**Hand-over after the visit: power wheelchair with powered seat and cooled backrest**

The buyer supplies rehabilitation clinics. Its fitters set up each chair for one rider and service it for years, so they want adjustment by hand, ordinary tools and stock batteries. The riders have spinal cord injuries. Many can't sweat below the injury and overheat within minutes. They also can't shift their own weight.

What they need, for 3,000 chairs a year:

- Rider up to 120 kg. The chair alone weighs no more than 190 kg, because of the van lifts.
- No wider than 850 mm, cooling equipment included, and able to turn on the spot in 1.7 m.
- At least 6 km/h and 20 km on a charge, indoors and on pavements, with short ramps of 6 degrees.
- 24 V, from two group 34 gel batteries (260 x 170 x 180 mm), which the buyer stocks.
- Powered seat: up by at least 175 mm, tilt at least 40 degrees, back down at least 50 degrees from upright, legs up at least 70 degrees.
- Backrest surface that the rider can set between 20 and 28 °C and that takes 40 W from the back. It must run one hour at full cooling and never leave the rider stranded.
- Armrests, trunk supports and hand control must clear the side for a transfer.
- An attendant must be able to push the chair with the power off, and to lower the seat if its drive fails.
- Ready for the ISO 7176 stability and strength tests.

Works cost should stay under 6,000 dollars, and tools must pay back in two years.

We are a sheet-metal and machining shop that buys in its castings and mouldings. Two limits: our moulder's press takes nothing longer than 450 mm, and we have four welders on one shift.

# The design

**What the loads ask**

At the brief's limits chair and rider weigh 310 kg. A 6 degree ramp asks 310 x 9.81 x sin 6° = 318 N, plus about 60 N of rolling drag. That is 378 x 0.173 / 2 = 33 N m at each drive wheel. My mass budget is 150 kg. With four fifths of chair and rider on the drive wheels, each carries about 1.1 kN standing, and I take 2.5 times that at a kerb.

**Which wheels drive, and what lifts the seat**

| Choice | Alternative | Why it loses |
|---|---|---|
| Drive wheels in front, casters behind | Rear drive | Front casters sweep 165 mm about swivels 412 apart. That leaves 82 mm for a footplate 300 wide |
| Four running wheels | Middle drive with casters at both ends | Two more casters and forks cost money, and four wheels already turn in 1.53 m |
| Motors lengthwise outside the chassis | Motors across it | Motor and brake are 202 long. Two end to end need 404, and the chassis is 274 wide inside |
| Telescopic column | Scissor lift | Starting at 10 degrees, a scissor needs 1.77 / tan 10° = 10 kN from its screw. The column needs 2.2, with its guides' friction |
| Solid-state cooling at the back | Fans alone | Air can't cool below room temperature, and this rider has no sweat to evaporate |
| Cooler's battery in a box at the right side | Box behind the back | The reclined back already comes down close to the rear lid |

**A tub round two batteries**

The batteries set the chassis: a folded 3 mm tub, with one battery sliding out at each end and the lift column between them. Each wheel stands 130 mm outside the wall and bends it with 1.1 x 130 = 143 N m, and with 358 at a kerb, where the stress has yet to be worked out. A 5 mm doubler is therefore welded inside, and the gearbox's M6 threads run through both plates. The front battery keeps 2 mm to each doubler.

**Drive units that can be pushed**

A 350 W motor gives 1 N m at 3,400 rpm. Worm (37:4) and spur pair (64:20) make 29.6:1, so the wheel turns at 115 rpm, or 7.5 km/h. At 80% efficiency it has about 24 N m continuously and 59 at peak. The ramp's 33 lies between them, which suits short ramps only. The worm's lead angle is 22 degrees, so a helper can push the chair once a pull rail has freed both brakes. Each brake holds 2 x 29.6 = 59 N m.

Sprung link arms carry the casters, so that all four wheels stay down. Small wheels at the front catch a forward tip.

**Lift, tilt, back and legs**

- **Lift.** Rider and seat, taken as 180 kg, weigh 1.77 kN. A 16 x 4 trapezoidal screw gives 2.5 kN and lifts 200 mm at 10 mm/s. Alone it holds only while friction exceeds 4 x cos 15° / (14 x π) = 0.088, and grease can bring less. At full lift the rider's weight acts 135 mm ahead of guides 105 apart, which at a friction of 0.15 adds 0.45 kN. With the rider off and the cushion lifted, a crank is meant to turn the screw by hand.
- **Tilt.** The rider's weight acts 305 mm ahead of the pivot: 1,177 x 0.305 = 359 N m. Seat and raised legs bring my estimate to 510. The 6 kN actuator has 107 mm of lever at worst, so it gives 640.
- **Back.** The 4 kN actuator's lever shrinks from 102 mm upright to 65 at full recline, which leaves 260 N m. With 65 kg of upper body at 0.3 m and 25 kg of backrest at 0.35, full recline asks (191 + 86) x sin 60° = 240. This is the tightest drive, so the seat driver must hold tilt and recline together to 60 degrees.
- **Legs.** 2 kN on 50 mm gives 100 N m. Legs and legrest need about 60. A plain link from the seat draws the legrest out by 112 mm as it rises, which saves another actuator.

**Getting heat out of a back**

Four Peltier modules cool a 4 mm aluminium plate through blocks that pass windows in the back panel. The plate lies on 6 mm of foam and touches no frame metal. In front of it is 10 mm of gel: 0.236 x 0.4 x 1.5 / 0.010 = 14 W/K, so 40 W costs 2.8 K. A dial sets 17 to 30 °C, and cut-outs act at 40 and 15 °C. The cooler has its own 20 Ah battery, so it can't drain the drive.

**Pieces, materials and processes**

| Family | Material | Process, and what it asks |
|---|---|---|
| Tub, deck, brackets | Steel S235, zinc plated | Laser and bend; one thickness per piece |
| Tilt base, seat carrier, armrests | Steel S355 | Laser and bend; pivots reamed after welding |
| Column tubes | S235 outside, S355 inside | Sawn and turned |
| Gear shafts, gears, worms | Steel C45 | Turned, hobbed, ground |
| Gearboxes, corner caps | Aluminium A380 | Die cast with draft; seats bored afterwards |
| Rims, link arms, forks | Aluminium A356 | Gravity die cast; cheaper dies for thicker walls |
| Seat rails, back posts | Aluminium 6063 | Extrusions, drilled; the posts are bent too |
| Top, rear and front covers | ABS, 3 mm | Vacuum formed; the top is 590 long, too long for the moulder |
| Side covers, fenders, rear lid | ASA, 2.5 mm | Injection moulded |
| Pads | Foam | Poured in two-part moulds |

The cost aim decides the formed covers, the leg link and the gravity dies. With four welders I screw the seat together from bars, rails and plates, and weld only small groups. At 750 chairs a year for each, the weld time must be added up.

Motors, brakes, actuators, worm wheels, bearings, tyres, casters, shock absorbers, power module and joystick are bought.

**Cables across moving joints**

Seat leads lie in a loop that pays out as the column rises, then pass round the tilt axis. The joystick's lead bows past the outside of the back's hinge between two clips. The cooler's looms run behind the rear bar, below the reclined back.

**Build and service**

The order is tub, drive units, casters, deck, side covers and wheels, then the column from above. Batteries follow from both ends, then covers, seat, back, armrests and side box. The front cover comes off by knobs. The top cover is held by knobs too, but it encircles the column, so it can only be lifted with the seat raised. The trunk supports lift and swing out, the armrests fold up, and the joystick turns aside by 90 degrees.

**Check against the brief**

| Target | Verdict |
|---|---|
| 120 kg rider | Drives sized for it; strength to be tested |
| Chair under 190 kg | To be weighed: budget 150, and the reinforced steelwork may bring it near 170 |
| Width 850 mm | Met: 768, from box screws to left armrest pad, and 824 while the left caster swings out |
| Turn in 1.7 m | Met: 1.53, legs down and back upright |
| 6 km/h | Met: 7.5 at rated motor speed |
| 6 degree ramp | Torque met, 33 of 59 N m; how long the motors stand 1.4 times their continuous 24 has to be worked out |
| 20 km | To be tested: 60 N over 20 km at half efficiency is 0.67 of 1.44 kWh |
| 24 V, group 34 batteries | Met: 2 x 12 V, and 264 mm between the doublers for 260 |
| Adjustment by hand | Partly missed: the headrest has levers, but leg length and trunk pads take tools. The pads need levers and the leg link a turnbuckle that locks by hand, unless the buyer agrees to tools |
| Lift, tilt, legs | Travel met: 200 mm, 45 and 80 degrees. The lift's 2.2 of 2.5 kN leaves out the seat's overhang: try it loaded |
| Back 50 degrees | Travel met, 60; force with a 120 kg rider to be tested |
| 20 to 28 °C | Warm end met, cold end and holding to be tested: the dial sets the plate, 17 to 30, and at 40 W the surface is 2.8 K warmer, so the cold end is 17 + 2.8 = 19.8 °C, which leaves 0.2 K for contact and the gel's skin. A dial from 18 would miss it by 0.8 K. The plate at 17 is only 2 K above the cold cut-out, a bimetal switch, whose spread must be checked first |
| 40 W | To be tested, after working out how warm the sinks run at 10 + 36 W a module |
| One hour of cooling | Met: 20 Ah / 14 A = 1.4 h, from its own battery, so the chair still drives |
| Clear side for a transfer | To be tested on the left: when the armrest folds up, its crank and tie rod stay and leave 316 mm of the cushion's side free ahead of them. Missed on the right, where the side box stands 160 mm above the cushion. It must lift off by hand, with plugs in its looms; the catch that holds it on the seat rail has to be worked out |
| Pushing with the power off | Release met: the rail frees both brakes, and the worm can be driven back. The push, 60 N plus the drag of gears and motors, must be measured |
| Lowering by hand | To be tested: the rider must leave the seat first, and the crank has to turn the lift's gear motor too. For a seated rider the motor unscrews from its drive shaft, whose top is a hexagon for a 10 mm spanner. A trial must show that the spanner can swing and that the lift's screw holds the rider alone; otherwise the shaft needs a brake |
| ISO 7176 | To be tested, once the tipping angles are worked out |
| 6,000 dollars, tool payback | Not costed; formed covers and gravity dies serve both, the leg link the cost |

**Weak spots, still open**

- The back turns on a low plain hinge, so at full recline it slides about 200 mm along the rider. Tilt is the way to relieve pressure. The sliding can open sores on skin without feeling, so the back must run on a slide that follows the rider. Over 200 mm its panel and lower coolers would run into the seat, so they must start higher; a layout has to show whether that leaves room.
- Tilt and recline together must be held to 60 degrees. At 75, full recline would ask about 268 N m, more than the back's 260. At 60 it asks 240, and 253 facing up a 6 degree ramp. A fully reclined rider must therefore raise the back before tilting.
- At the actuator's full 6 kN I estimate 344 MPa in the tilt base's throat for its 5 mm walls alone, against a yield of 355. A 5 mm doubler is therefore welded inside each wall. It is 47 deep where the wall is 58, which leaves 344 / (1 + (47 / 58)³) = 225 MPa. Weld notches and fatigue aren't in that sum yet and must be. Strain-gauge it first.
- From standstill a 20 mm sill asks 1.1 x 81 = 89 N m per wheel, more than the peak. The chair needs a run-up. The motors must grow, unless the buyer, still to be asked, can live with that.
- The side box is closed on top and at the sides, because vents there would let rain in. Sealant fills the gaps at the top's corners. How warm the box gets, and whether it stays dry, has to be tested.
- The joystick's bracket swings past that box with under 2 mm to spare. Tolerances and the armrest's play can use that up, so the gap must grow.

The back's slide, the side box's release by hand, the joystick's wider gap and the seat driver's 60 degree limit aren't in the model that follows yet. We can't release the chair until they are.

design.py (build123d, millimetres) builds the pieces and their assembly, and ends with product, the parts list, where each made piece names the folder of its shop programs. Its other words: bodies: what moves as one, the first standing still; joins: how the copies of a body hold; joints: a tree, each at 0 in the pose drawn; stops: copies that meet at the end of a range; loops: pins that close a linkage; couples: gears, screws, belts and cables; followers: pushed along until they touch; rolls: how it runs on the floor; springs: their two ends; cables: drawn only; order: each copy with the way it comes from, and how far; show: about six seconds of the product at work; along: threaded on before the wire is fixed; bends: pressed aside as the other moves; seat: steadied by a rider; carries: the load of its use; yearly: how many are made in a year; spec: the ratings, loads, sizes and flows of such a product; drives: what moves each axis; tools: tool points with their payload. Part 1 of 8:

FILE: design.py
"""Front-drive power wheelchair with seat lift, tilt, recline, legrest and a Peltier-cooled backrest.

x points forward, y to the rider's left, z up; the origin lies on the floor under the drive axle.
Round pieces are built about their own z axis, flat side pieces from y = 0, handed pieces for the left side.
Outlines are lists of corners: (u, v), or (u, v, radius) where the corner is rounded.
"""
import math
from functools import cache

from build123d import *


X, Y, Z = Vector(1, 0, 0), Vector(0, 1, 0), Vector(0, 0, 1)
ADD, CUT, KEEP = Mode.ADD, Mode.SUBTRACT, Mode.INTERSECT
UPRIGHT = (Align.CENTER, Align.CENTER, Align.MIN)
RIGHT, LEFT = SIDES = (-1, 1)


def polar(length, degrees, start=(0, 0)):
    return start[0] + length * math.cos(math.radians(degrees)), start[1] + length * math.sin(math.radians(degrees))


def box(u0, u1, v0, v1, r=0):
    return [(u0, v0, r), (u1, v0, r), (u1, v1, r), (u0, v1, r)]


def ring_of(count, radius, first=0):
    return [polar(radius, first + k * 360 / count) for k in range(count)]


def paired(points):
    """Points (x, y) on both sides of the middle, the right ones first."""
    return [(x, s * y) for s in SIDES for x, y in points]


# Standard fasteners, by thread size
PITCH = {3: 0.5, 4: 0.7, 5: 0.8, 6: 1, 8: 1.25, 10: 1.5, 14: 1.5}
CORE = {3: 2.5, 4: 3.3, 5: 4.2, 6: 5, 8: 6.8, 10: 8.5}
CLEAR = {3: 3.4, 4: 4.5, 5: 5.5, 6: 6.6, 8: 9, 10: 11}
CAP_HEAD = {3: (5.5, 2.5), 4: (7, 3), 5: (8.5, 4), 6: (10, 5), 8: (13, 6)}  # ISO 4762: head, key
BUTTON_HEAD = {3: (5.7, 1.65, 2), 4: (7.6, 2.2, 2.5), 5: (9.5, 2.75, 3), 6: (10.5, 3.3, 4), 8: (14, 4.4, 5)}  # ISO 7380: head, height, key
NUT = {3: (5.5, 2.4, 4), 5: (8, 4.7, 6.2), 6: (10, 5.2, 7), 8: (13, 6.8, 9.2), 14: (21, 7, 0)}  # ISO 4032 (M14: ISO 4035): flats, height; ISO 10511: height
BEARINGS = {6000: (10, 26, 8, 15.1), 6001: (12, 28, 8, 17.1), 6002: (15, 32, 9, 20.4), 6204: (20, 47, 14, 28.6)}  # bore, outside, width, inner ring
PIN_D, PIN_HOLE, PIN_HEAD, PIN_NECK, PIN_THREAD = 10, 10.2, (16, 7), (6.25, 2.8), 13  # ISO 7379 shoulder screw 10, M8
THRUST, THRUST_BALL, THRUST_BALLS = (12, 26, 9), 4.762, 11  # thrust ball bearing 51101
CLINCH = {5: (6.4, 8.7, 2), 6: (8.7, 11, 4)}  # self-clinching nuts: hole, body, height
SEAT_FIT, SEAT_PLAY, JOURNAL_FIT = 0.016, 0.012, 0.006  # tight bearing seats N7, sliding ones H7, journals k5
LEAD_IN, END_FLOAT = 0.5, 0.15
WASHER, LARGE_WASHER = {6: (6.4, 12, 1.6), 8: (8.4, 16, 1.6)}, {6: (6.4, 18, 1.6), 8: (8.4, 24, 2)}  # ISO 7089, ISO 7093
DRILL_POINT = 0.3  # height of a 118 degree point, in diameters

# Chassis: a folded steel tub with two battery bays and the column's bay between them
TUB_T, TUB_R = 3, 3
TUB_Y, FLANGE_Y = 140, 165
TUB_FLOOR, TUB_TOP = 80, 302
TUB_REAR, TUB_FRONT = -392, 88
DECK_REAR, DECK_FRONT = -325, 55
DECK_Z = TUB_TOP + TUB_T
TUB_SIDE = [(TUB_REAR, TUB_FLOOR), (TUB_FRONT, TUB_FLOOR), (TUB_FRONT, 250, 10), (DECK_FRONT, 286), (DECK_FRONT, TUB_TOP), (DECK_REAR, TUB_TOP), (DECK_REAR, 286), (TUB_REAR, 215, 10)]
BULKHEADS, BULKHEAD_TOP = (-215, -88), 286
TUB_DOUBLER, TUB_DOUBLER_T = [(-75, 98, 6), (83, 98, 6), (83, 246, 10), (46, 286, 10), (-75, 286, 6)], 5  # welded inside each wall, it carries the drive unit
TUB_DOUBLER_Y = TUB_Y - TUB_T - TUB_DOUBLER_T
DUCT, GROMMET_D = (-150, 180), 22  # motor leads pass the walls here
BULKHEAD_DUCT = box(62, 122, 267, 300, 8)
BULKHEAD_WINDOW = box(14, 106, 112, 240, 24)
DECK_SCREWS, DECK_BOLTS = paired([(-312, 154), (-262, 154), (-110, 154), (30, 154)]), paired([(-190, 154), (-70, 154)])  # for the covers, for the deck alone
DECK_BAYS = [box(-68, 120, -118, 118, 50), box(-400, -276, -118, 118, 30)]
DECK_WINDOW = box(-176, -108, 84, 126, 6)
DECK_WELL = box(-183, -107, -104, 52, 6)  # the lift goes down through it
FLOOR_SLOT, HATCH, HATCH_T = box(-169, -129, -122, 46, 8), box(-186, -104, -128, 52, 8), 2  # the lift's belt is changed through it
BATTERY = (170, 260, 180)  # group 34
BATTERY_X = (-301, 1)
BATTERY_POST = (66, 100)
BATTERY_PAD, REAR_PAD_T = (120, 20, 9), 3  # rubber pads hold each battery on every side
SIDE_PAD_Z, GATE_PADS_Z, HANGER_PAD_Z = 173, (115, 215), 110
RUNNER, RUNNER_Y = (160, 25, 1), 90  # the batteries slide in on them, clear of the floor's screws
BATTERY_Z = TUB_FLOOR + TUB_T + RUNNER[2]
AXLE_Z, TRACK_Y = 173, 270

# Rear suspension
ARM_PIVOT = (-194, 132)
ARM_AXLE_D, ARM_JOURNAL_D = 25, 20
ARM_HUB_Y = (196, 240)
ARM_BUSH = (20, 23, 16.5, 30, 1.5)  # bore, outside, length, flange, its thickness
ARM_SHOULDER_Y, ARM_END_Y = 194.4, 241.6
SHOCK_TOP, SHOCK_FOOT, SHOCK_SOFT = (-305, 278), (-364, 212), (-346, 196)
SHOCK_ROD_D, SHOCK_JOURNAL, SHOCK_Y, SHOCK_EYE = 22, 14, 181, 16
SHOCK_ROD_END = SHOCK_Y + SHOCK_EYE / 2 + 0.1
SHOCK_LENGTH = math.dist(SHOCK_TOP, SHOCK_FOOT)
SHOCK_SPRING = (19, 31, 47)  # inside, outside, set length
SHOCK_SEAT, SHOCK_STROKE, SHOCK_WIRE = 17, 11, 5.5

# Brake release rail: a pull on its grip frees the brakes, and a knock only drives it against its stop; its left end is flush with the cover
RAIL_X, RAIL_Z, RAIL_T = (-249, -213), 293.6, 8
RAIL_Y, RAIL_TRAVEL, RAIL_CAM = (-296, 246), 15, 4
RAIL_STOP, RAIL_EYE, GRIP_DISH = (-231, -60), box(-238, -224, -273, -267, 3), (5, 2.5)  # the dish's rim and depth
GRIP, GRIP_WALL, GRIP_FACE_T = (18, 26), 2, 4  # thickness and height; it is hollow from above
SWITCH_SCREWS = [(-197, 70), (-197, 92)]

# Power module on its hanger, and the fuse bracket
HANGER_T, HANGER_X, HANGER_Y = 3, -387, 78
HANGER_Z, HANGER_FOOT_X = SHOCK_TOP[1] + 8, -326  # it lies on a flat of the shock rod and reaches under the floor
HANGER_SCREWS = paired([(SHOCK_TOP[0], 40)])
FOOT_SCREWS = paired([(-336, 50)]) + paired([(76, 50)])  # hanger and fuse bracket to the floor
MODULE, MODULE_Z, MODULE_FLANGE = (36, 150, 104), (132, 236), 5
MODULE_SCREWS = [(-66, 150), (66, 150)]
MODULE_SOCKETS = (-56, -30, 0, 30, 56)  # joystick, right motor, battery, left motor, seat driver
REAR_POSTS = [(-69, 270), (69, 270)]
LID_POSTS = paired([(-386, 44)])
FUSE_T, FUSE_X, FUSE_AT, FUSE_NECK = 3, 95, (-40, 288), 10
GATE_FOOT_X, GATE_TAB_X, GATE_WINDOW = 66, 18, box(0, 62, -106, 106, 20)
GATE_FRONT = [(70, 60), (70, 200, 30), (120, 246, 12), (120, 320)]
HOLD_DOWN, HOLD_DOWN_Z = (32, 70, 30), 272  # reach, half width, depth; its underside
FRONT_KNOBS = [(-95, 262), (95, 262)]
DECK_POSTS = paired([(30, 132)])

# Drive units: worm 4 : 37 and spur pair 20 : 64, together 29.6 : 1; 3400 rpm give 7.5 km/h
MODULE_M = 1.5
GEAR_TEETH, PINION_TEETH, WHEEL_TEETH, WORM_STARTS = 64, 20, 37, 4
WORM_PITCH_D, WORM_LENGTH = 16, 32
WORM_TIP, WORM_ROOT, TIP_ROOM = WORM_PITCH_D / 2 + MODULE_M, WORM_PITCH_D / 2 - 1.2 * MODULE_M, 0.3
LEAD_ANGLE = math.degrees(math.asin(MODULE_M * WORM_STARTS / WORM_PITCH_D))
AXIAL_MODULE = MODULE_M / math.cos(math.radians(LEAD_ANGLE))
WORM_LEAD, WHEEL_PITCH_D = math.pi * AXIAL_MODULE * WORM_STARTS, AXIAL_MODULE * WHEEL_TEETH
WORM_CENTRES, WHEEL_FACE, WHEEL_OUTSIDE, WHEEL_HUB_D = (WHEEL_PITCH_D + WORM_PITCH_D) / 2, 12, 65, 24
BACKLASH, WORM_BACKLASH = 0.08, 0.25
COUNTER_ANGLE = 30
COUNTER = polar(MODULE_M * (GEAR_TEETH + PINION_TEETH) / 2, COUNTER_ANGLE, (0, AXLE_Z))
MOTOR_Y, MOTOR_Z = 184, COUNTER[1] + WORM_CENTRES
CASE_Y, CASE_FLOOR, CASE_X = (TUB_Y, 206), 152, (-70, 98)
CASE_WALL, CASE_FLOOR_T, CASE_DRAFT, CASE_RIB_T = 4.5, 4, 1, 4.5
CASE_COLUMN_D, CASE_LUG_D, WORM_TUBE_D, MOTOR_FLANGE = 16, 11, 35, (24, 52, 6)  # the flange's half diagonals and thickness
CASE_GATE = box(-16, 16, AXLE_Z - 58.5, AXLE_Z - 54)  # a pad for the die's gate, which is skimmed off
GEAR_ROOM, WHEEL_ROOM, WORM_ROOM = 106, 70, box(-14, 76, 200, 257, 10)
# The gearbox is packed with grease, and its lid is bedded on flange sealant
GEARBOX_SCREWS = [(-48, 135), (42, 128), (-41, 219), (71, 164)]
CASE_SCREWS, CASE_DOWELS = [(20, 264), (96, 210)], [(-59, 160), (87, 178)]
DOWEL_HOLES, DOWEL_6 = (3.98, 4.02), (5.98, 6.02)  # tight in the case, sliding in the lid
CASE_LID_T, CASE_PLATE_T, CASE_BOSS, CASE_TUBE_D = 10, 4, (84, 245), 57  # over its bosses and between them; the gussets' diameter, and the end of the bearing's tube
GEAR_Y, WORM_WHEEL_Y = (154, 170), (176, 192)
GEAR_HOLES, GEAR_HOLE_D = ring_of(6, 29, 30), 21
OUTPUT_BEARING_Y, SEAL_SLEEVE = 222, (20, 25, 12.5)  # the seal runs on a hardened ring, which the hub clamps against the bearing
SEAL_D, SEAL_Y, SEAL_LIP_D = 35, 243.5, 28
OUTPUT_D, WHEEL_BORE, GEAR_FIT, HUB_SEAT_D, HUB_Y = 20, 14, 0.03, 20, (248.5, 280)
GEAR_KEY, WHEEL_KEY, HUB_KEY = (6, 14), (5, 14), (6, 28)  # DIN 6885: width, length
KEY_DEPTH = {5: 3, 6: 3.5}
WORM_BEARINGS_X, WORM_END_X, SPIGOT_D = (-26, 80), -48, 27
WORM_CLIP_X, WORM_CAP, WORM_CAP_X = WORM_BEARINGS_X[1] + 8 + END_FLOAT, (28, 4), 93
ROTOR_END, DRIVE_FLATS, COUPLING = 19, (7, 11), (20, 24, 2.5)  # across the flats and their length; outside, length, web
MOTOR_D, MOTOR_END_X, MOTOR_TIES = 80, -238, (-31, 31)
BRAKE_D, BRAKE_END_X, BRAKE_SCREWS = 74, -272, ring_of(3, 30, 90)
RELEASE_PIVOT = (-248, MOTOR_Z + 18)

# Drive wheels: split rims for 3.00-8 tyres; z runs outward from the tyre's middle
TYRE_D, TYRE_W, TREAD_BLOCKS = 2 * AXLE_Z, 76, 52
BEAD_D, RIM_D, RIM_BORE, RIM_HALF, RIM_FACE = 203, 224, 172, 25, 30
RIM_RING_T, RIM_RING_SCREWS = 4, ring_of(6, 94)
SPOKE_FLOOR, SPOKE_FACE, WEB_FACE, WEB_D = 2, 28, 12, 70
WINDOW_CENTRE, WINDOW_R = 128, 84
SPOKE_ANGLE, VALVE_ANGLE, VALVE_D = COUNTER_ANGLE - 4 * 360 / GEAR_TEETH, -60, 8
WHEEL_SCREWS, HUB_FLANGE_D, HUB_PILOT_D = ring_of(4, 25, 45), 64, 34
AXLE_WASHER = (8.1, 32, 3)
CAP_PEGS, CAP_PEG_D, CAP_T = ring_of(3, 62), 11, 3
CAP_REACH = 90
CAP_SKIRT = [(32.5, SPOKE_FACE), (32.8, 16.5), (34.5, 16.5), (34.8, SPOKE_FACE)]
CAP_BARB, CAP_BARB_W = [(34, 16.5), (34.5, 16.5), (35.6, 19), (35.6, 19.8), (34, 19.8)], 20  # two barbs on the skirt snap into a groove of the rim
CAP_GROOVE, CAP_PEG_H = (WEB_D + 2, 16, 4), 7  # diameter, floor and width

# Anti-tip wheels
TIP_T, TIP_PLATE_Y = 5, CASE_Y[1] + CASE_LID_T
TIP_PLATE = [(-66, 120, 20), (40, 104, 30), (140, 96, 30), (188, 106, 14), (188, 140, 14), (146, 156, 12), (146, 190, 12), (160, 206, 10), (156, 276, 14), (96, 276, 8), (70, 250, 20), (-20, 250, 10), (-30, 280, 6), (-48, 280, 6), (-66, 226, 10)]
TIP_EYE = [(112, 208, 8), (143, 212, 8), (141, 262, 8), (112, 262, 8)]
TIP_PIVOT, TIP_DAMPER, TIP_STOP, TIP_DAMPER_D = (124, 116), (126, 166), (172, 123), 28
TIP_SLEEVE, TIP_TRAVEL = (8.4, 14, 5.6), 3  # the arm rides on three clamped sleeves; the damper centres it and gives until the third ends its slot
TIP_ARM_Y, TIP_AXLE_SLEEVE = TIP_PLATE_Y - (TIP_SLEEVE[2] - TIP_T) / 2, (8.4, 15, 30)
TIP_POSTS = [TIP_PIVOT, TIP_DAMPER, TIP_STOP]
TIP_ARM = [(104, 98, 14), (180, 104, 40), (244, 68, 12), (268, 84, 12), (262, 136, 12), (200, 138, 20), (152, 150, 20), (148, 188, 18), (104, 188, 18)]
TIP_AXLES = [(245, 104), (243, 86), (247, 122)]  # middle, low, high
TIP_WHEEL_D, TIP_WHEEL_W = 100, 25

# Link arms and casters
SWIVEL = (-562, 206)
SWIVEL_Z, SWIVEL_D = (238, 302), 42
ARM_INNER_Y, ARM_OUTER_Y, ARM_SLIM_Y, DRAFT = 198, 238, 221, 2
ARM_OUTLINE = [(-170, 110, 21), (-170, 156, 21), (-268, 162, 90), (-332, 202, 70), (-410, 279, 24), (-480, 296, 180), (-548, 290), (-548, 244), (-490, 243, 110), (-424, 212, 50), (-302, 122, 40)]
ARM_WINDOW = [(-412, 258, 7), (-474, 283, 60), (-516, 281, 6), (-506, 257, 6), (-474, 251, 60), (-424, 228, 8)]
ARM_POCKETS = [[(-220, 121, 3), (-222, 149, 3), (-262, 126, 3)], [(-236, 151, 3), (-270, 132, 3), (-280, 161, 3)], [(-280, 130, 3), (-303, 133, 3), (-322, 147, 3), (-290, 165, 3)], [(-380, 200, 3), (-415, 222, 3), (-400, 250, 3), (-378, 228, 3)]]
ARM_CHANNEL = [(-228, 124, 6), (-228, 147, 6), (-272, 151, 40), (-324, 184, 10), (-346, 184, 20), (-392, 207, 4), (-395, 199, 4), (-299, 131, 30)]  # it cores out the inner face
ARM_CHANNEL_DEEP, ARM_CORES = 14, (19, 26)  # the die cores the pivot and the swivel under size
ARM_REFLECTOR = (-330, 174)
SHOCK_BOSS_D, SHOCK_HEAD_Y = 24, 223
CASTER_D, CASTER_W, CASTER_TRAIL, CASTER_RIM_D = 210, 65, 60, 112
CASTER_ANGLES = {RIGHT: 71, LEFT: 46}
SWIVEL_BEARINGS_Z = (SWIVEL_Z[0], 274)  # as far apart as the housing allows; the upper one lies between a shoulder and the circlip
SPACER_H, SWIVEL_CIRCLIP_Z, SWIVEL_SHOULDER_Z = 2, SWIVEL_BEARINGS_Z[1] - 1.3, SWIVEL_BEARINGS_Z[1] + BEARINGS[6002][2]
CROWN_Z, CROWN_D, FORK_Y, AXLE_BOSS_D = (220, SWIVEL_BEARINGS_Z[0] - SPACER_H), 44, (38, 52), 28
FORK_BEND, FORK_DRAFT = (-16, 198, 29), 3  # the centre (y, z) and radius about which the crown sweeps round into the leg
FORK_CROWN = [(0, -20, 20, 14), (FORK_BEND[0], -26, 21, 15)]  # y, rear, front, thickness
FORK_SWEEP = [(30, -31, 22, 16), (60, -33, 22, 15), (90, -33, 21, 14)]  # angle, rear, front, thickness
FORK_LEG = [(180, -35, 15, 14, -3), (162, -41, 4, 13.5, -13), (146, -50, -9, 13, -29), (132, -60, -21, 12.5, -46), (119, -69, -34, 12, -CASTER_TRAIL), (CASTER_D / 2, -73, -47, 12, -CASTER_TRAIL)]  # z, rear, front, thickness, the die's parting
STEM_HEAD, STEM_TOP, STEM_THREAD_Z = (22, 216), 292.5, 286
FRICTION_H, FRICTION_BORE, FRICTION_GROOVE, O_RING = 7, 30, (1, 5.15), (24.2, 3)
CASTER_BEARINGS_Y = (-17, 9)

# Covers
COVER_T = 3
TOP_RIM_Z, TOP_CROWN_Z = 308, 345
TOP_PLAN = [(112, 172, 60), (-400, 172, 120), (-462, 118, 60), (-478, 0, 380)]
TOP_BEVEL, TOP_ROUND, TOP_RIM = (16, 23), 12, (9, 3, 5)  # the rim's height, step and rounding
TOP_OPENING, DRIVER_HOLE = box(-204, -14, -126, 128, 20), (-352, 24)
REAR_RIM_X, REAR_FACE_X = -345, -468
REAR_SECTION, REAR_ROUND = box(-150, 150, 70, 307), 14
REAR_PLAN = [(-300, 160), (-402, 160), (REAR_FACE_X, 100)]
REAR_SIDE = [(-300, 50), (-384, 50), (REAR_FACE_X, 190), (REAR_FACE_X, 320), (-300, 320)]
CASTER_ROOM, CASTER_LIFT, SCOOP_ROUND = 8, 23, 8  # the cover is scooped where the casters swing by, sprung or not
REAR_STANDOFF, DECK_STANDOFF = 75, 34
TAIL_LAMPS, TAIL_LAMP_D = [(-62, 226), (62, 226)], 46
FRONT_RIM_X, FRONT_SECTION, FUSE_HOLE = 89, box(-137, 137, 71, 314, 16), 18
SHELL_T = 2.5  # the wall of the moulded covers
LID_PLAN, LID_DRAFT, LID_ROUND = [(-324, 0, 200), (-346, 123, 24), (-427, 116, 34), (-448, 0, 240)], 8, 9
LID_Z, LID_SLOPE, LID_POST_D, LID_SEAM = 385, 17, 11, (-371, 66, 1.2, 0.6)  # its top falls to the rear; the seam's place, half length, width and depth
LID_FIN, LID_FIN_Y, LID_FIN_W = [(-424, 360), (-392, 396, 10), (-356, 409, 7), (-350, 360)], 86, 24
LID_NOTCH = [(-32, TOP_CROWN_Z - 1), (32, TOP_CROWN_Z - 1), (30, TOP_CROWN_Z + 22, 6), (-30, TOP_CROWN_Z + 22, 6)]  # the looms leave here
SIDE_Y, SIDE_INNER_Y, SIDE_Z, SIDE_DRAFT, SIDE_ROUND, LIP_Y = 246, 174, 321, 2, 14, 145
HOOD_AXIS, HOOD_SIDE = (-191, 102), [(186, SIDE_Z, 44), (216, 256, 150), (226, 140)]  # the hood over the shock absorber is round about an upright axis: radius and height
EAR_SIDE, EAR_Y = [(-300, 290), (-330, 322, 30), (-374, 350, 15), (-388, 314, 40), (-392, 262), (-300, 262)], 198
SIDE_TRIM = [(-125.5, 400), (-125.5, 175), (-238, 175, 90), (-304, 214, 120), (-352, 266, 60), (-440, 320), (-440, 400)]
SIDE_INNER_TRIM, SIDE_LIP_X = [(-100, DECK_Z), (-326, DECK_Z), (-366, 266), (-366, 100), (-100, 100)], (DECK_REAR + 2, -142)
FENDER_R, FENDER_Y, FENDER_ARC, FENDER_LIP, FENDER_DRAFT = 192, (226, 306), (58, 174), 15, 5
FENDER_CROWN, FENDER_TAIL, FENDER_NOSE, FENDER_SHELF_X = 5, 160, 70, (-116, 46)  # the crown's fall to the outside; the angles at which it narrows

# Seat lift: a Tr 16 x 4 screw in a telescopic column
LIFT_X, LIFT_TRAVEL, LIFT_LEAD = -150, 200, 4
OUTER_TUBE, OUTER_Z = (55, 3), (120, 453)  # cylinder tube, bore H9
INNER_TUBE, INNER_Z, NUT_SEAT = (45, 6), (146, 469), (34, 22)
HOOD, HOOD_Z, CRANK_D = (65, 3), (404, 474), 20  # it reaches down over the outer tube, so that the greased guides stay 105 apart at full lift
ROOF_Z, TUBE_SPIGOT_D = 460, 43  # the inner tube's turned end goes into the hood's roof, and is welded there from above
GUIDE_LENGTH, GUIDE_LIP, KEY_Z, NUT_SCREW_Z = 88, 3, 382, 156
KEY_D, KEY_TONGUE, KEY_SLOT, KEY_COLLAR = 25, (10, 23, 2.6), (10.1, 4), (75, 38)  # width, length, corner; width, depth; outside, height
KEY_SCREW_R, KEY_SPOT, KEY_GROOVE = 29, (7, 17.5), (5.2, 1)  # the spot face's diameter and floor; width, depth
SENSORS_Z, SENSOR_GAP, SENSOR_LENGTH = (INNER_Z[0] - 6, INNER_Z[0] - 6 + LIFT_TRAVEL), 0.5, 24  # they see the lead nut's flange at each end of the travel
SENSOR_WAY, SENSOR_BOSS = Vector(*polar(1, 120)), (16, 12)
LIFT_PLATE_T, FOOT_T, HEAD_T = 6, 8, 12
LIFT_PLATE = box(-194, -90, -129, 78, 10)
LIFT_SCREWS = [(x, y) for x in (-184, -100) for y in (-119, 68)]
PULLEY_TEETH, BELT_PITCH, BELT_W, BELT_TEETH = 20, 5, 15, 51
PULLEY_Z, PULLEY_SCREW_Z = 86, 21.6
LIFT_SHAFT_Y = -BELT_PITCH * (BELT_TEETH - PULLEY_TEETH) / 2
LIFT_MOTOR_SCREWS = [polar(33, a, (LIFT_X, LIFT_SHAFT_Y)) for a in (-35, 170, 250)]
LIFT_FOOT = box(LIFT_X - 31, LIFT_X + 41, -101, 33, 4)
LIFT_LEG_T, LIFT_LEG_Y, LIFT_LEGS_X = 10, (-96, 24), (LIFT_X - 25, LIFT_X + 36)  # the column stands on the floor; the deck only steadies it
LEG_SCREWS = [(x, y) for x in LIFT_LEGS_X for y in (-81, 9)]
COLUMN_HEAD = box(-200, -100, -80, 80, 8)
HEAD_SCREWS = paired([(-186, 60), (-114, 60)])

# Tilt unit and seat frame
TILT_PIVOT, TILT_RANGE = (-320, 454), 45
TILT_FOOT, TILT_HEAD, TILT_Y = (-220, 374), (36, 456), 124  # the actuator's lever is shortest with the seat level, 107
BASE_T, BASE_R, BASE_Y, BASE_X = 5, 7.5, 100, (-220, -100)
BASE_Z = HOOD_Z[0] + HEAD_T
BASE_BEND_Z, BASE_RUN_OUT = BASE_Z - BASE_R, 28  # behind the top each bend runs out on a taper, which leaves no notch in the wall that carries the pivot
BASE_WALL = [(BASE_X[1], BASE_BEND_Z), (BASE_X[1], 384, 8), (-212, 350, 30), (-306, 350, 40), (-342, 420, 40), (-340, 474, 18), (-302, 474, 18), (-285, 397, 32), (BASE_X[0] - BASE_RUN_OUT, BASE_BEND_Z)]
BASE_DOUBLER = [(-198, 355, 14), (-304, 355, 36), (-336, 419, 20), (-336, 430, 4), (-298, 430, 4), (-286, 393, 36), (-244, 403, 20), (-198, 390, 14)]  # welded inside each wall, below the seat carrier's sweep
CARRIER_T, CARRIER_Y, CARRIER_X, CARRIER_Z = 4, 94, (-290, 122), 482
CARRIER_WALL = box(-338, 178, 436, 472, 16)
BUSH_D, BUSH_SLEEVE, BUSH_FLANGE = 14, 5.6, (22, 3.9)
TILT_AXLE_D, TILT_BUSH_D = 14, 18
TILT_AXLE_Y, PIN_SEAT = BASE_Y + 4, PIN_D + 0.03
GUARD, GUARD_T, GUARD_SCREWS = box(-286, -112, 392, 452, 8), 3, [(-215, 401), (-135, 401)]
ANCHOR_D, ANCHOR_JOURNAL = 24, 18
REST_POSTS, REST_POST_D, REST_BUFFER = paired([(-112, 78)]), 16, 6  # the level seat lies on them, not on its actuator
LUG_T, LUG_REACH, LUG_R, LUG_GAP = 4, 30, 13, 22
SEAT_BAR, SEAT_BARS_X, SEAT_BAR_SCREW_Y = (30, 15), (-245, 100), 62
SEAT_RAIL_Y, SEAT_RAIL_X = (199, 221), (-335, 165)
SEAT_Z = CARRIER_Z + SEAT_BAR[1]
SEAT_RAIL = [(0, -45, 2), (22, -45, 2), (22, -36), (18, -36), (18, -38), (14, -38), (14, -26), (18, -26), (18, -28), (22, -28), (22, 0, 2), (0, 0, 2)]
SEAT_RAIL_SCREWS = [(x + u, CARRIER_Z + SEAT_BAR[1] / 2) for x in SEAT_BARS_X for u in (-8, 8)]
SEAT_PLATE_T, SEAT_PLATE_X = 4, (-342, 138)
SEAT_PLATE_SCREWS = paired([(x, 150) for x in SEAT_BARS_X])
SIDE_PLATE_T = 5
SIDE_PLATE = [(-416, 560, 21), (-420, 525, 20), (-394, 507, 20), (-380, 468, 24), (-334, 456, 40), (-186, 462, 12), (-186, 506, 14), (-268, 508, 26), (-287, 552, 18), (-321, 552, 18), (-349, 533, 22), (-383, 560, 22)]
BUMPER_AT, BUMPER, BUMPER_SCREWS = (-397, 537), (38, 4), [(-405, 534), (-389, 540)]  # a disc on the plate's rear lobe takes knocks from door frames
SIDE_PLATE_SCREWS = [(-316, 484)]
REAR_BAR, REAR_BAR_AT = (20, 50), (-368, 508)
REAR_BAR_SCREWS, REAR_BAR_DOWELS = ([(REAR_BAR_AT[0], REAR_BAR_AT[1] + s * v) for s in SIDES] for v in (8.5, 19))  # the dowels take the back actuator's twist
DOWEL_SLOT = (6.05, 6.6)  # width, length: the side plate's upper dowel hole is a slot that points to the lower one
LOOM_CLIP, LOOM_CLIPS_Y = (30, 26, 12, 5), (-170, -68)  # bore, reach to its screw, width, thread; the cooler's leads lie in them behind the rear bar, under the reclined back
LEAD_CLIP, LEAD_CLIP_SCREWS = (5, 11, 10, 4), [(-285, 484), (-281, 599)]  # on the side plate and the hinge plate: the joystick's lead passes outside the hinge
CLIP_T = 1
BELT_X, PELVIC_BELT, BELT_BUCKLE = -222, (38, 2), (48, 64, 12)  # width, thickness
BELT_SCREW_Y = SEAT_RAIL_Y[1] - 8
CUSHION, CUSHION_H, CUSHION_EDGE = box(-340, 160, -186, 186, 36), 62, 16
CUSHION_TOP = [(-350, 30), (-256, CUSHION_H, 90), (-70, CUSHION_H, 900), (60, 72, 900), (170, 72)]  # it thins to the rear, and rises under the thighs
CUSHION_WELL = (-85, 105, 9)  # its middle, radius and depth
RIDER_X = -15  # a seated rider's centre of mass, 220 ahead of the back cushion

# Legrest: a link from a horn on the seat draws the inner tube out as the legrest rises, and its eyes set the length
KNEE, KNEE_RANGE = (160, 454), 80
LEG_TUBE, LEG_Z, KNEE_BAR = (40, 2), (203, 470), (20, 176)
SLIDE_TUBE, SLIDE_Z, GLIDE_H, GLIDE_PLUG_H = (30, 2), (120, 405), 25, 15
GLIDE_SCREW = (KNEE[0], LEG_Z[0] + 12)  # its tip stands in a hole of the glide
LEG_FOOT = (-100, CARRIER_Z - CARRIER_T - LUG_REACH)
LEG_HEAD = (KNEE[0] - LEG_TUBE[0] / 2 - LUG_REACH, 408)
LINK_TOP, LINK_FOOT, LINK_D, LINK_THREAD = (224, 514), (192, 162), 14, 30
LINK_LENGTH, LINK_SLEEVE, LINK_SPACER = math.dist(LINK_TOP, LINK_FOOT), (8.4, 12, 12), (8.4, 16, 9)
HORN_T, HORN_ROOT, HORN_BAR, HORN_ROOM = 6, (76, 456), (20, 2 * CARRIER_Y + 4), 28  # the leg tube's top swings in that radius
HORN_RISE, HORN_R = 20, 12  # the tongue's slope and the radius of its tip, which stays below the cushion's top
HORN_TIP = [(*polar(HORN_R * math.sqrt(2), HORN_RISE + a, LINK_TOP), HORN_R) for a in (-45, 45)]
HORN = [(58, 436, 17), (KNEE[0] - HORN_ROOM, 436, 8), (KNEE[0] - HORN_ROOM, KNEE[1] + HORN_ROOM, HORN_ROOM),
        (HORN_TIP[0][0] - (HORN_TIP[0][1] - KNEE[1] - HORN_ROOM) / math.tan(math.radians(HORN_RISE)), KNEE[1] + HORN_ROOM, 24), *HORN_TIP,
        (*polar(-68, HORN_RISE, HORN_TIP[1]), 6), (158, 496, 6), (124, 496, 8), (124, 476, 3), (58, 476, 17)]
HORN_PAD, HORN_PAD_Z, HORN_PAD_ROOM = box(-46, 23, -31, 31, 14), (-17, 23), (8.5, 24)  # a foam cap over the horns; half the width and length of the room for the screw and nut
LINK_FOAM_D, LINK_FOAM_BARE = 26, (16, 30)  # a foam tube covers the link but for so much at its lower and upper eye
CHEEK_T, FOOT_PIVOT, FOOT_STOP, FOOT_BAR, FOOT_RANGE = 5, (236, 120), (286, 104), (14, 66), 90
CHEEK = [(147, 122, 3), (230, 98, 30), (299, 88, 13), (299, 116, 13), (250, 131, 10), (219, 134, 4), (219, 176, 4), (147, 176, 3)]
FOOTPLATE_T, FOOTPLATE_Z, FOOTPLATE, FOOTPLATE_NOTCH = 5, 132, [(222, 150, 12), (405, 150, 50)], box(200, 262, -21, 21, 4)  # it folds up against the cheeks
FOOT_RIB_T, FOOT_RIB_Y = 12, SLIDE_TUBE[0] / 2 + CHEEK_T + 0.5
FOOT_RIB = [(222, FOOTPLATE_Z), (222, 106, 12), (300, 106, 10), (390, 120, 4), (390, FOOTPLATE_Z)]
FOOTPLATE_SCREWS = paired([(x, FOOT_RIB_Y + FOOT_RIB_T / 2) for x in (270, 316, 362)])
CALF, CALF_T, CALF_PAD = box(-120, 120, 270, 370, 30), 3, box(-50, 50, 270, 370, 30)

# Backrest
BACK_PIVOT, BACK_RANGE = (-305, 532), 60
POST, POST_Y = (50, 25), (190, 215)
POST_ENDS, POST_LEAN, POST_R = ((-285, 560), (-285, 1085)), 4, 2300
HINGE_PLATE = [(-323, 514, 17), (-287, 514, 17), (-262, 570, 20), (-262, 628, 10), (-292, 634, 10), (-306, 572, 20), (-323, 552, 17)]
HINGE_SCREWS, HINGE_BOSS = [(-283, 580), (-280, 618)], (20, 14)
GROOVE_SCREWS = [(-264, 884), (-265.7, 930)]  # stops for accessories in the posts' front grooves
PANEL_T, PANEL_X, PANEL_Z, PANEL_FLANGE = 4, -255, (645, 1078), -298
PANEL_SCREWS, CROSS_SCREWS = [(-277, 680), (-281, 1040)], [(-273, z) for z in (782, 834, 886)]
CROSS_T, CROSS_Y = 8, POST_Y[0] - PANEL_T
CROSS_PLATE = [(-400, 760, 6), (-352, 760, 10), (-330, 770, 20), (-263, 770, 6), (-263, 904, 6), (-336, 904, 50), (-373, 877, 16), (-373, 823, 5), (-400, 817, 5)]
CROSS_TUBE, CROSS_AT, CROSS_TIE = (20, 60, 2.5), (-358, 843), (-328, 890)
BACK_ACTUATOR_Y = 48
BACK_FOOT = (REAR_BAR_AT[0] - REAR_BAR[0] / 2 - LUG_REACH, REAR_BAR_AT[1])
BACK_HEAD = (CROSS_AT[0] - CROSS_TUBE[0] / 2 - LUG_REACH, 846)
BACK_LUG_JAW, BACK_LUG_PLAY = (17, 8), 0.15  # reach and height of the jaws that are welded on the cross tube's top and bottom
JUNCTION_BOX, TERMINAL_BLOCK, RED_PLUG = box(-72, 12, 772, 850, 3), box(-168, -112, 800, 850, 2), box(132, 166, 790, 866, 4)
JUNCTION_LID_T, JUNCTION_SCREWS = 4, [(-38, 786), (-38, 813)]
TUBE_SLEEVE, TUBE_SLEEVE_HOLE = (5.3, 10), 10.2  # a screw through box section clamps one wall through a sleeve
FITTING_SLEEVE = 18
FITTING_SCREWS, FITTING_FLANGE = [(y, 861) for y in (-38, 14, -158, -123, 91, 122)], 3
COLD_Z, COLD_W, COLD_EAR, COLD_T, INSULATION_T = (659, 1059), 300, 102, 4, 6  # the cold plate lies on closed-cell foam in front of the panel, and touches no metal of the frame
COLD_X = PANEL_X + INSULATION_T
BACK_CUSHION = (236, 10)  # width and thickness
BOLSTER, BOLSTER_H, BOLSTER_Y = box(-26, 26, -206, 206, 12), 36, BACK_CUSHION[0] / 2 + 26
PUSH_D, PUSH_WALL, PUSH_R, PUSH_REACH, PUSH_RISE, GRIP_D = 22, 2, 66, 140, 5, 34
PUSH_AT = (POST_ENDS[1][0], 1122)
CORNER_SLEEVE, CORNER_HOLE = (8.4, 12, 52), 12.2  # a steel sleeve pins the bar in the cap and takes the screw's pull
CORNER_CAP, CORNER_ROUND, CORNER_NOSE, CORNER_WALL = (58, 35), 24, 42, 4  # along and across the post; it is hollow from below
CORNER_SOCKET = (PUSH_D + 0.03, 14.5)  # its bore, and how far it passes the post's middle

# Coolers: back plate, Peltier module, heat sink, shroud, 92 mm fan and guard
COOLERS = [(y, z) for z in (710, 958) for y in (-100, 100)]
PELTIER, CUT_OUTS_Z, THERMISTOR_Z = (40, 4), (800, 772), 822  # the hot and the cold cut-out
COLD_BLOCK_H, COLD_WINDOW, FAN_SCREW_ROOM = PANEL_T + INSULATION_T, 56, 7  # blocks, screws and sensors pass the panel with air round them
SENSOR_WINDOW, CUT_OUT_D, THERMISTOR = box(-13, 13, 759, 835, 6), 16, (16, 8, 5)
SINK_W, SINK_BASE, FIN_T, FIN_H, FIN_PITCH, FINS = 104, 8, 1, 46, 5.5, 19
FAN, FAN_T, FAN_HOLES, SHROUD_T, SHROUD_SKIRT, GUARD_WIRE = 92, 25, 82.5, 1, 20, 2
FAN_SCREWS = [(u * FAN_HOLES / 2, v * FAN_HOLES / 2) for u in SIDES for v in SIDES]

# Headrest
STALK, STALK_ANGLES, STALK_R = (25, 8), (55, 12), 130
STALK_OFFSET, STALK_RUNS, STALK_CLAMP, STALK_SLOT = 20, (62, 106, 72), 22, (-50, 40)
SADDLE_X, SADDLE_W, SADDLE_CHEEK, SADDLE_PLAY = (-18, 36), 32, 6, 0.3  # the stalk slides between its two cheeks
KNUCKLE_D, HEAD_REACH, HEAD_LEAN, HEAD_R = 22, 27, 20, 250
HEAD_OUTLINE = [(38, 104, 18), (54, 26, 70), (152, -14, 22), (146, -72, 34), (0, -80)]
HEAD_SHELL_T, HEAD_FOAM_T, HEAD_EAR_T, TEE_NUT_D = 10, 26, 9, 7.7
HEAD_WALL, HEAD_RIB_T, HEAD_RIBS_X, HEAD_RIBS_Z = 3, 2.2, (-70, -15, 15, 70), (-52, -18, 14, 48)  # the shell is a ribbed tray under the foam
HEAD_EAR, HEAD_EAR_WEB, HEAD_HUB_D = [(4, -22), (4, 22), (-HEAD_REACH - 13, 13, 12), (-HEAD_REACH - 13, -13, 12)], 3.5, 15

# Side pads: a press on the latch frees the rod; the pad is lifted over the armrest, swung out, and pushed down on the rod's square again
PAD_AXIS, PAD_ROD_D, PAD_ROD_PLAY, PAD_NECK_D, PAD_ROD_Z = (-376, 204), 18, 0.05, 20, 703
PAD_SQUARE, PAD_SQUARE_PLAY, PAD_SQUARE_D, PAD_SQUARE_Z = 26, 0.15, 32, (807, 812)  # it takes the rider's lean
PAD_BLOCK_X, PAD_BLOCK_Y, PAD_BLOCK_Z = (-400, -334), (CROSS_Y, 226), (769, 817)
PAD_BLOCK_SCREWS, PAD_SCREW_SINK = [(-348, 782), (-348, 804)], 9
PAD_LIFT, PAD_SWING, PAD_PIN = 55, 90, (6, 45)  # the cross pin ends the lift under the block, and the swing on the cross plate
PAD_PIN_Z = PAD_BLOCK_Z[0] - PAD_LIFT - PAD_PIN[0] / 2
LATCH_PIVOT, LATCH_PIN, LATCH_TRAVEL, LATCH_SLOT = (218.5, 797), (4, 40), 12, (5, 14, 790.5)  # the slot's width, depth and end
LATCH_FACE = [(0, 20), (6, 19.6, 2), (6.5, -1, 8), (15, -11, 4), (14.5, -20.6, 3), (0, -21)]  # half the paddle, from its pivot
LATCH_SIDE, LATCH_T = [(9.25, 24), (9.25, 7), (13.9, -4), (13.9, -25)], 3.5
LATCH_HOOK, LATCH_HOOK_T = [(13.5, -4.2), (-4.2, -4.2, 4), (-4.2, 3.5, 4), (-1.1, 7, 3), (-1.1, 15.3), (-4, 15.3), (-4, 16), (-1.4, 19.5), (9, 19.5), (9, 6)], 4.4  # it hooks over the square
LATCH_SPRING, LATCH_SPRING_AT, LATCH_POCKET_D = (0.7, 6, 19), (216, 782), 7.5  # wire, outside and free length; the floor of its pocket
LATCH_SPRING_SET = LATCH_PIVOT[0] + LATCH_SIDE[-1][0] - LATCH_T / 2 - LATCH_SPRING_AT[0]
PAD_ARM_Z, PAD_ARM_Y, PAD_ARM_BEND_X, PAD_ARM_HEADING, PAD_EYE_R = (822, 837), (220.5, 232.5), -324, 22, 14
PAD_SLEEVE_T, PAD_SLEEVE_Z, PAD_SLEEVE_END_X = 3.5, (818, 845), -246
PAD_KNUCKLE_AT, PAD_KNUCKLE, PAD_TOE_IN, PAD_NOSE = (-230, 225.5), (8.2, 18, 14), 20, 14  # the arm's hole, the boss; the strap meets the arm's nose when straight, and its edge when turned in
KNUCKLE_WASHER = (8.4, 18, 2)  # DIN 6796, pressed flat
PAD_OUTLINE = [(-218, 856, 24), (-160, 934, 48), (4, 930, 46), (6, 784, 56), (-148, 772, 48)]
PAD_Y, PAD_Z, PAD_SHELL_T, PAD_STRAP_T = (174.5, 204.5), 846, 6, 6
PAD_STRAP = [(-240, 808, 2), (-218, 808, 6), (-198, 831, 10), (-150, 831, 6), (-150, 861, 6), (-226, 861, 10), (-240, 850, 6)]
PAD_SCREWS = [(-180, PAD_Z + v) for v in (-7, 7)]

# Armrests and joystick: the tie rod holds a crank, on whose pin the armrest lies and from which it folds up
ELBOW, TIE_TOP, TIE_FOOT = (-274, 738), (-168, 718), (-205, 484)
TIE_Y, TIE_SLEEVE, TIE_PIN_D, TIE_COLLAR_D = 236, (17, 132), 12, 22
EYE_REACH, EYE_SHANK, EYE_D, EYE_W = 105, 125, 22, 11.6  # eye bolts M8; they reach so far out of their rods
TIE_LENGTH = math.dist(TIE_TOP, TIE_FOOT)
REST_T, REST_R, REST_Y, REST_Z, REST_X = 5, 7.5, (242, 305), 795, (-232, 36)
REST_WEB = [(-300, 712, 25), (-215, 712, 30), (-190, 702, 20), (-152, 702, 14), (-140, 765, 10), (-38, 765, 6), (-36, 712, 6), (20, 712, 6), (22, 765, 6), (REST_X[1], 765, 4), (REST_X[1], 782), (REST_X[0], 782), (-240, 772, 8), (-300, 764, 25)]
DOUBLER_T = 6  # it carries sideways loads from the top flange back to the elbow
DOUBLER = [(-297, 715, 22), (-236, 715, 30), (-186, 750, 12), (-186, 779, 5), (-231, 779, 6), (-240, 769, 10), (-297, 761, 22)]
REST_PAD, REST_PAD_H = box(-246, 50, 245, 315, 22), 26
ELBOW_D, ELBOW_JOURNAL, ELBOW_END_Y = 50, 18, 274
ELBOW_SHOULDER_Y, ELBOW_RECESS = REST_Y[0] - DOUBLER_T - 0.2, 12
CRANK_T, CRANK_Y, FLIP_RANGE, FLIP_STOP_R = 8, REST_Y[0] + REST_T + 0.2, 90, 18
FLIP_STOP = polar(FLIP_STOP_R, FLIP_RANGE / 2, ELBOW)
TIE_FOOT_Y = (SEAT_RAIL_Y[1] + SIDE_PLATE_T, TIE_Y - TIE_SLEEVE[0] / 2 - 0.1, TIE_Y + TIE_SLEEVE[0] / 2 + 0.1)  # a pin's seat, shoulder and end
TIE_TOP_Y = (CRANK_Y, TIE_Y + EYE_W / 2, TIE_Y - EYE_W / 2 - 0.2)
STICK_ROD_D, STICK_ROD_AT, STICK_ROD_X, STICK_FLAT = 16, (266, 727), (-236, 74), 1.5  # set screws on its flat keep it from rolling

STICK_FLAT_Z = STICK_ROD_AT[1] - STICK_ROD_D / 2 + STICK_FLAT
ROD_TIES, ROD_TIE, TIED_LEAD_Z = (-145, -90), (4.8, 1.2), STICK_ROD_AT[1] + (STICK_ROD_D + LEAD_CLIP[0]) / 2  # width and thickness; they hold the joystick's lead on the rod
STICK_HEAD_X, STICK_HEAD_D, STICK_HEAD_Z, STICK_SET_SCREW_R = 58, 36, (710, 746), 11.5
STICK_SPIGOT, STICK_SWING, STICK_STOP, STICK_STOP_R = (12.9, 5.7), 90, (4, 12, 5), 13.5  # the bracket turns on the head's spigot, from end to end of a notch; the stop pin and how far it stands out
STICK_STOP_AT = polar(STICK_STOP_R, 180 - STICK_SWING / 2)
STICK_CLAMP, STICK_CLAMP_SCREWS, STICK_CLAMP_HOLE = (-35, 19, 279, 708, 758), [(-25, 747), (9, 747)], 8.2
STICK_BRACKET, STICK_JOGGLE, STICK_BEND_R, STICK_Z, STICK_SCREWS = (26, 6, 31), (81, 92), 6, 757, (160, 200)  # the joggle is steep, so that it swings past the side box
STICK_BODY = [(126, 22, 770, 800), (136, 32, 758, 811), (165, 36, 757, 814), (205, 36, 757, 810), (238, 36, 760, 809), (275, 36, 774, 814), (310, 33, 793, 822), (333, 26, 807, 828), (343, 15, 815, 829)]  # x, half width, bottom, top
STICK_SEAM, STICK_SEAM_FLOOR = [(120, 788), (250, 792), (350, 826)], [(128, 18), (139, 30), (165, 34), (275, 34), (310, 30), (331, 22), (340, 10)]

# Side box with the cooler's battery and board
BOX_X, BOX_Y, BOX_Z = (-198, 80), (-450, -303), (442, 720)
BOX_T, BOX_R, BOX_BACK_T, TRAY_RIM = 1.2, 1.2, 3, 18
BOX_STUDS, BOX_STUD_D = [(-110, 484), (40, 484)], 25
BOX_DUCTS, BOX_SWITCH = [(-420, 684), (-334, 484)], (-376, 672)
BOX_TIE_SCREWS = [(-436, 649), (-426, 521)]  # the looms are tied to them inside
BOX_SOCKET, SOCKET_NECK = (-376, 638), 12  # for the cooler's charger
BOX_DIAL, DIAL_NECK = (-412, 655), 7  # the rider sets the temperature here
BOX_LID, BOX_LID_T = box(-156, 44, -440, -310, 3), 3
BOX_LID_SCREWS = [(x, y) for x in (-146, -56, 34) for y in (-432, -318)]
BOARD, BOARD_AT, BOARD_HOLES = (110, 70), (-60, 660), [(u, v) for u in (-50, 50) for v in (-30, 30)]
BOARD_T, TERMINAL_PITCH, SUPPLY_TERMINAL, PELTIER_TERMINAL, FAN_TERMINAL = 1.6, 5.08, (48, -12), (-34, -28), (-48, 12)
SENSOR_TERMINAL, DIAL_TERMINAL = (-24, 28), (36, 28)
COOLER_BATTERY, COOLER_BATTERY_AT, STRAP_W = (181, 77, 167), (sum(BOX_X) / 2, -375), 25
COOLER_POSTS, COOLER_POST = (-72, 72), (10, 5)  # minus and plus, tapped M5; diameter and height
FUSE_BLOCK, FUSE_TAB_T, FUSE_WAYS = (-54, -8, 16, 22), 1.5, (8, -8)  # from the plus post: its ends, half width and height; the switch's and the socket's fuse
DIODE, DIODE_AT = (28, 14, 10), (36, 622)  # on the box's back


# ---------------------------------------------------------------- sketches and features
def at(point, way=Z, x=None):
    """A place: its z axis along way."""
    return Location(Plane(origin=point, z_dir=way, x_dir=x))


def shape(corners):
    """A face in the XY plane from its corners."""
    points = [Vector(*c[:2]) for c in corners]
    stops = []
    for k, (p, c) in enumerate(zip(points, corners)):
        if len(c) < 3 or not c[2]:
            stops.append((p, None, p))
            continue
        back, on = (points[k - 1] - p).normalized(), (points[(k + 1) % len(points)] - p).normalized()
        half = math.acos(back.dot(on)) / 2
        reach = c[2] / math.tan(half)
        stops.append((p + back * reach, p + (back + on).normalized() * (c[2] / math.sin(half) - c[2]), p + on * reach))
    edges = []
    for (a, middle, b), (following, _, _) in zip(stops, stops[1:] + stops[:1]):
        if middle is not None:
            edges.append(Edge.make_three_point_arc(a, middle, b))
        if (following - b).length > 1e-6:
            edges.append(Edge.make_line(b, following))
    face = Face(Wire(edges))
    return face if face.normal_at().Z > 0 else -face


def plan(corners, z=0):
    return Plane.XY.offset(z) * shape(corners)


def side(corners, y=0):
    """Corners are (x, z)."""
    return Plane.XZ.offset(-y) * shape(corners)


def front(corners, x=0):
    """Corners are (y, z)."""
    return Plane.YZ.offset(x) * shape(corners)


def both(corners, about=1):
    """A half outline completed by its mirror image; about=1 mirrors v, about=0 mirrors u."""
    flipped = [((c[0], -c[1]) if about else (-c[0], c[1])) + tuple(c[2:]) for c in reversed(corners) if c[about]]
    return list(corners) + flipped


def strip(path, t, r):
    """The section of a bent sheet: path is its middle line, r the inside radius (a third number overrides it)."""
    points = [Vector(*c[:2]) for c in path]
    ways = [(b - a).normalized() for a, b in zip(points, points[1:])]
    skins = []
    for hand in (1, -1):
        skin = []
        for k, p in enumerate(points):
            before, after = ways[max(k - 1, 0)], ways[min(k, len(ways) - 1)]
            normal = Z.cross(before + after).normalized()
            q = p + normal * (hand * t / 2 / normal.dot(Z.cross(after)))
            turn = before.cross(after).Z
            inside = path[k][2] if len(path[k]) > 2 else r
            skin.append((q.X, q.Y, 0 if abs(turn) < 1e-9 else inside + (turn * hand < 0) * t))
        skins.append(skin)
    return skins[0] + skins[1][::-1]


def inset(face, wall):
    return offset(face, -wall, kind=Kind.INTERSECTION, mode=Mode.PRIVATE).face() if wall else face


def slab(face, way, amount, mode=ADD, draft=0):
    """Extrudes a sketch along way; with draft it narrows as it goes."""
    extrude(face if face.normal_at().dot(way) > 0 else -face, amount, dir=way, taper=draft, mode=mode)


def block(x0, x1, y0, y1, z0, z1, mode=ADD):
    with Locations(((x0 + x1) / 2, (y0 + y1) / 2, (z0 + z1) / 2)):
        Box(abs(x1 - x0), abs(y1 - y0), abs(z1 - z0), mode=mode)


def bosses(d, starts, way, length, mode=ADD, draft=0):
    with Locations([at(p, way) for p in starts]):
        if draft:
            Cone(d / 2, d / 2 - length * math.tan(math.radians(draft)), length, align=UPRIGHT, mode=mode)
        else:
            Cylinder(d / 2, length, align=UPRIGHT, mode=mode)


def holes(d, starts, way, depth):
    bosses(d, starts, way, depth, CUT)


def blind(d, starts, way, depth):
    """Drilled holes that end in the drill's point."""
    holes(d, starts, way, depth)
    with Locations([at(Vector(p) + way * depth, way) for p in starts]):
        Cone(d / 2, 0, DRILL_POINT * d, align=UPRIGHT, mode=CUT)


def tapped(d, starts, way, depth):
    """Blind threads, drilled three pitches deeper."""
    holes(d, starts, way, depth)
    blind(CORE[d], starts, way, depth + 3 * PITCH[d])


def turned(profile, mode=ADD, place=Location()):
    """Revolves corners (radius, z) about the z axis of place."""
    revolve(place * side(profile), Axis(place), mode=mode)


def bearing_seat(number):
    return BEARINGS[number][1] - SEAT_FIT


def sliding_seat(number):
    return BEARINGS[number][1] + SEAT_PLAY


def lead_in(d, starts, way):
    """The chamfer at a bore's mouth."""
    with Locations([at(p, way) for p in starts]):
        Cone(d / 2 + LEAD_IN, d / 2 - LEAD_IN, 2 * LEAD_IN, align=UPRIGHT, mode=CUT)


def arc_slot(centre, radius, first, last, wide):
    """The face of a curved slot in the XZ plane, between two angles about a centre (x, z)."""
    arc = Edge.make_three_point_arc(*(polar(radius, a, centre) for a in (first, (first + last) / 2, last)))
    with BuildSketch(Plane.XZ) as slot:
        SlotArc(arc, wide)
    return slot.sketch.face()


def angle_to(start, end):
    """The angle at which end lies, seen from start."""
    return math.degrees(math.atan2(end[1] - start[1], end[0] - start[0]))


def journal(number):
    return BEARINGS[number][0] + JOURNAL_FIT


def sleeve(bore, outside, z0, z1, edge=0.3):
    """The profile of a ring with broken edges."""
    a, b = bore / 2, outside / 2
    return [(a + edge, z0), (b - edge, z0), (b, z0 + edge), (b, z1 - edge), (b - edge, z1), (a + edge, z1), (a, z1 - edge), (a, z0 + edge)]


def hexagon(flats, z0, z1, mode=ADD):
    slab(plan([polar(flats / math.sqrt(3), 60 * k) for k in range(6)], z0), Z, z1 - z0, mode)


def on_y(points, y):
    return [(p[0], y, p[1]) for p in points]


def on_z(points, z):
    return [(p[0], p[1], z) for p in points]


def on_x(points, x):
    return [(x, p[0], p[1]) for p in points]


def mirrored(part):
    """The right-hand piece of a pair."""
    with BuildPart() as other:
        add(part)
        mirror(about=Plane.XZ, mode=Mode.REPLACE)
    return other.part


def bent_path(corners):
    """The open centre line of a bent rod or tube, in the XY plane."""
    ends = [Vector(*corners[0][:2]), Vector(*corners[-1][:2])]
    return Wire([e for e in shape(corners).edges() if not all(any((Vector(v) - p).length < 1e-6 for p in ends) for v in e.vertices())])


def swept(path, outside, bore=0):
    with BuildSketch(Plane(origin=path @ 0, z_dir=path % 0)) as section:
        Circle(outside / 2)
        if bore:
            Circle(bore / 2, mode=CUT)
    sweep(section.sketch, path)


# ---------------------------------------------------------------- standard parts
def shank(d, length):
    return [(d / 2, 0), (d / 2, 0.1 * d - length), (0.4 * d, -length), (0, -length)]


@cache
def cap_screw(d, length):
    head, key = CAP_HEAD[d]
    with BuildPart() as screw:
        turned([(0, d), (0.45 * head, d), (head / 2, 0.9 * d), (head / 2, 0), *shank(d, length)])
        hexagon(key, 0.45 * d, d, CUT)
    return screw.part
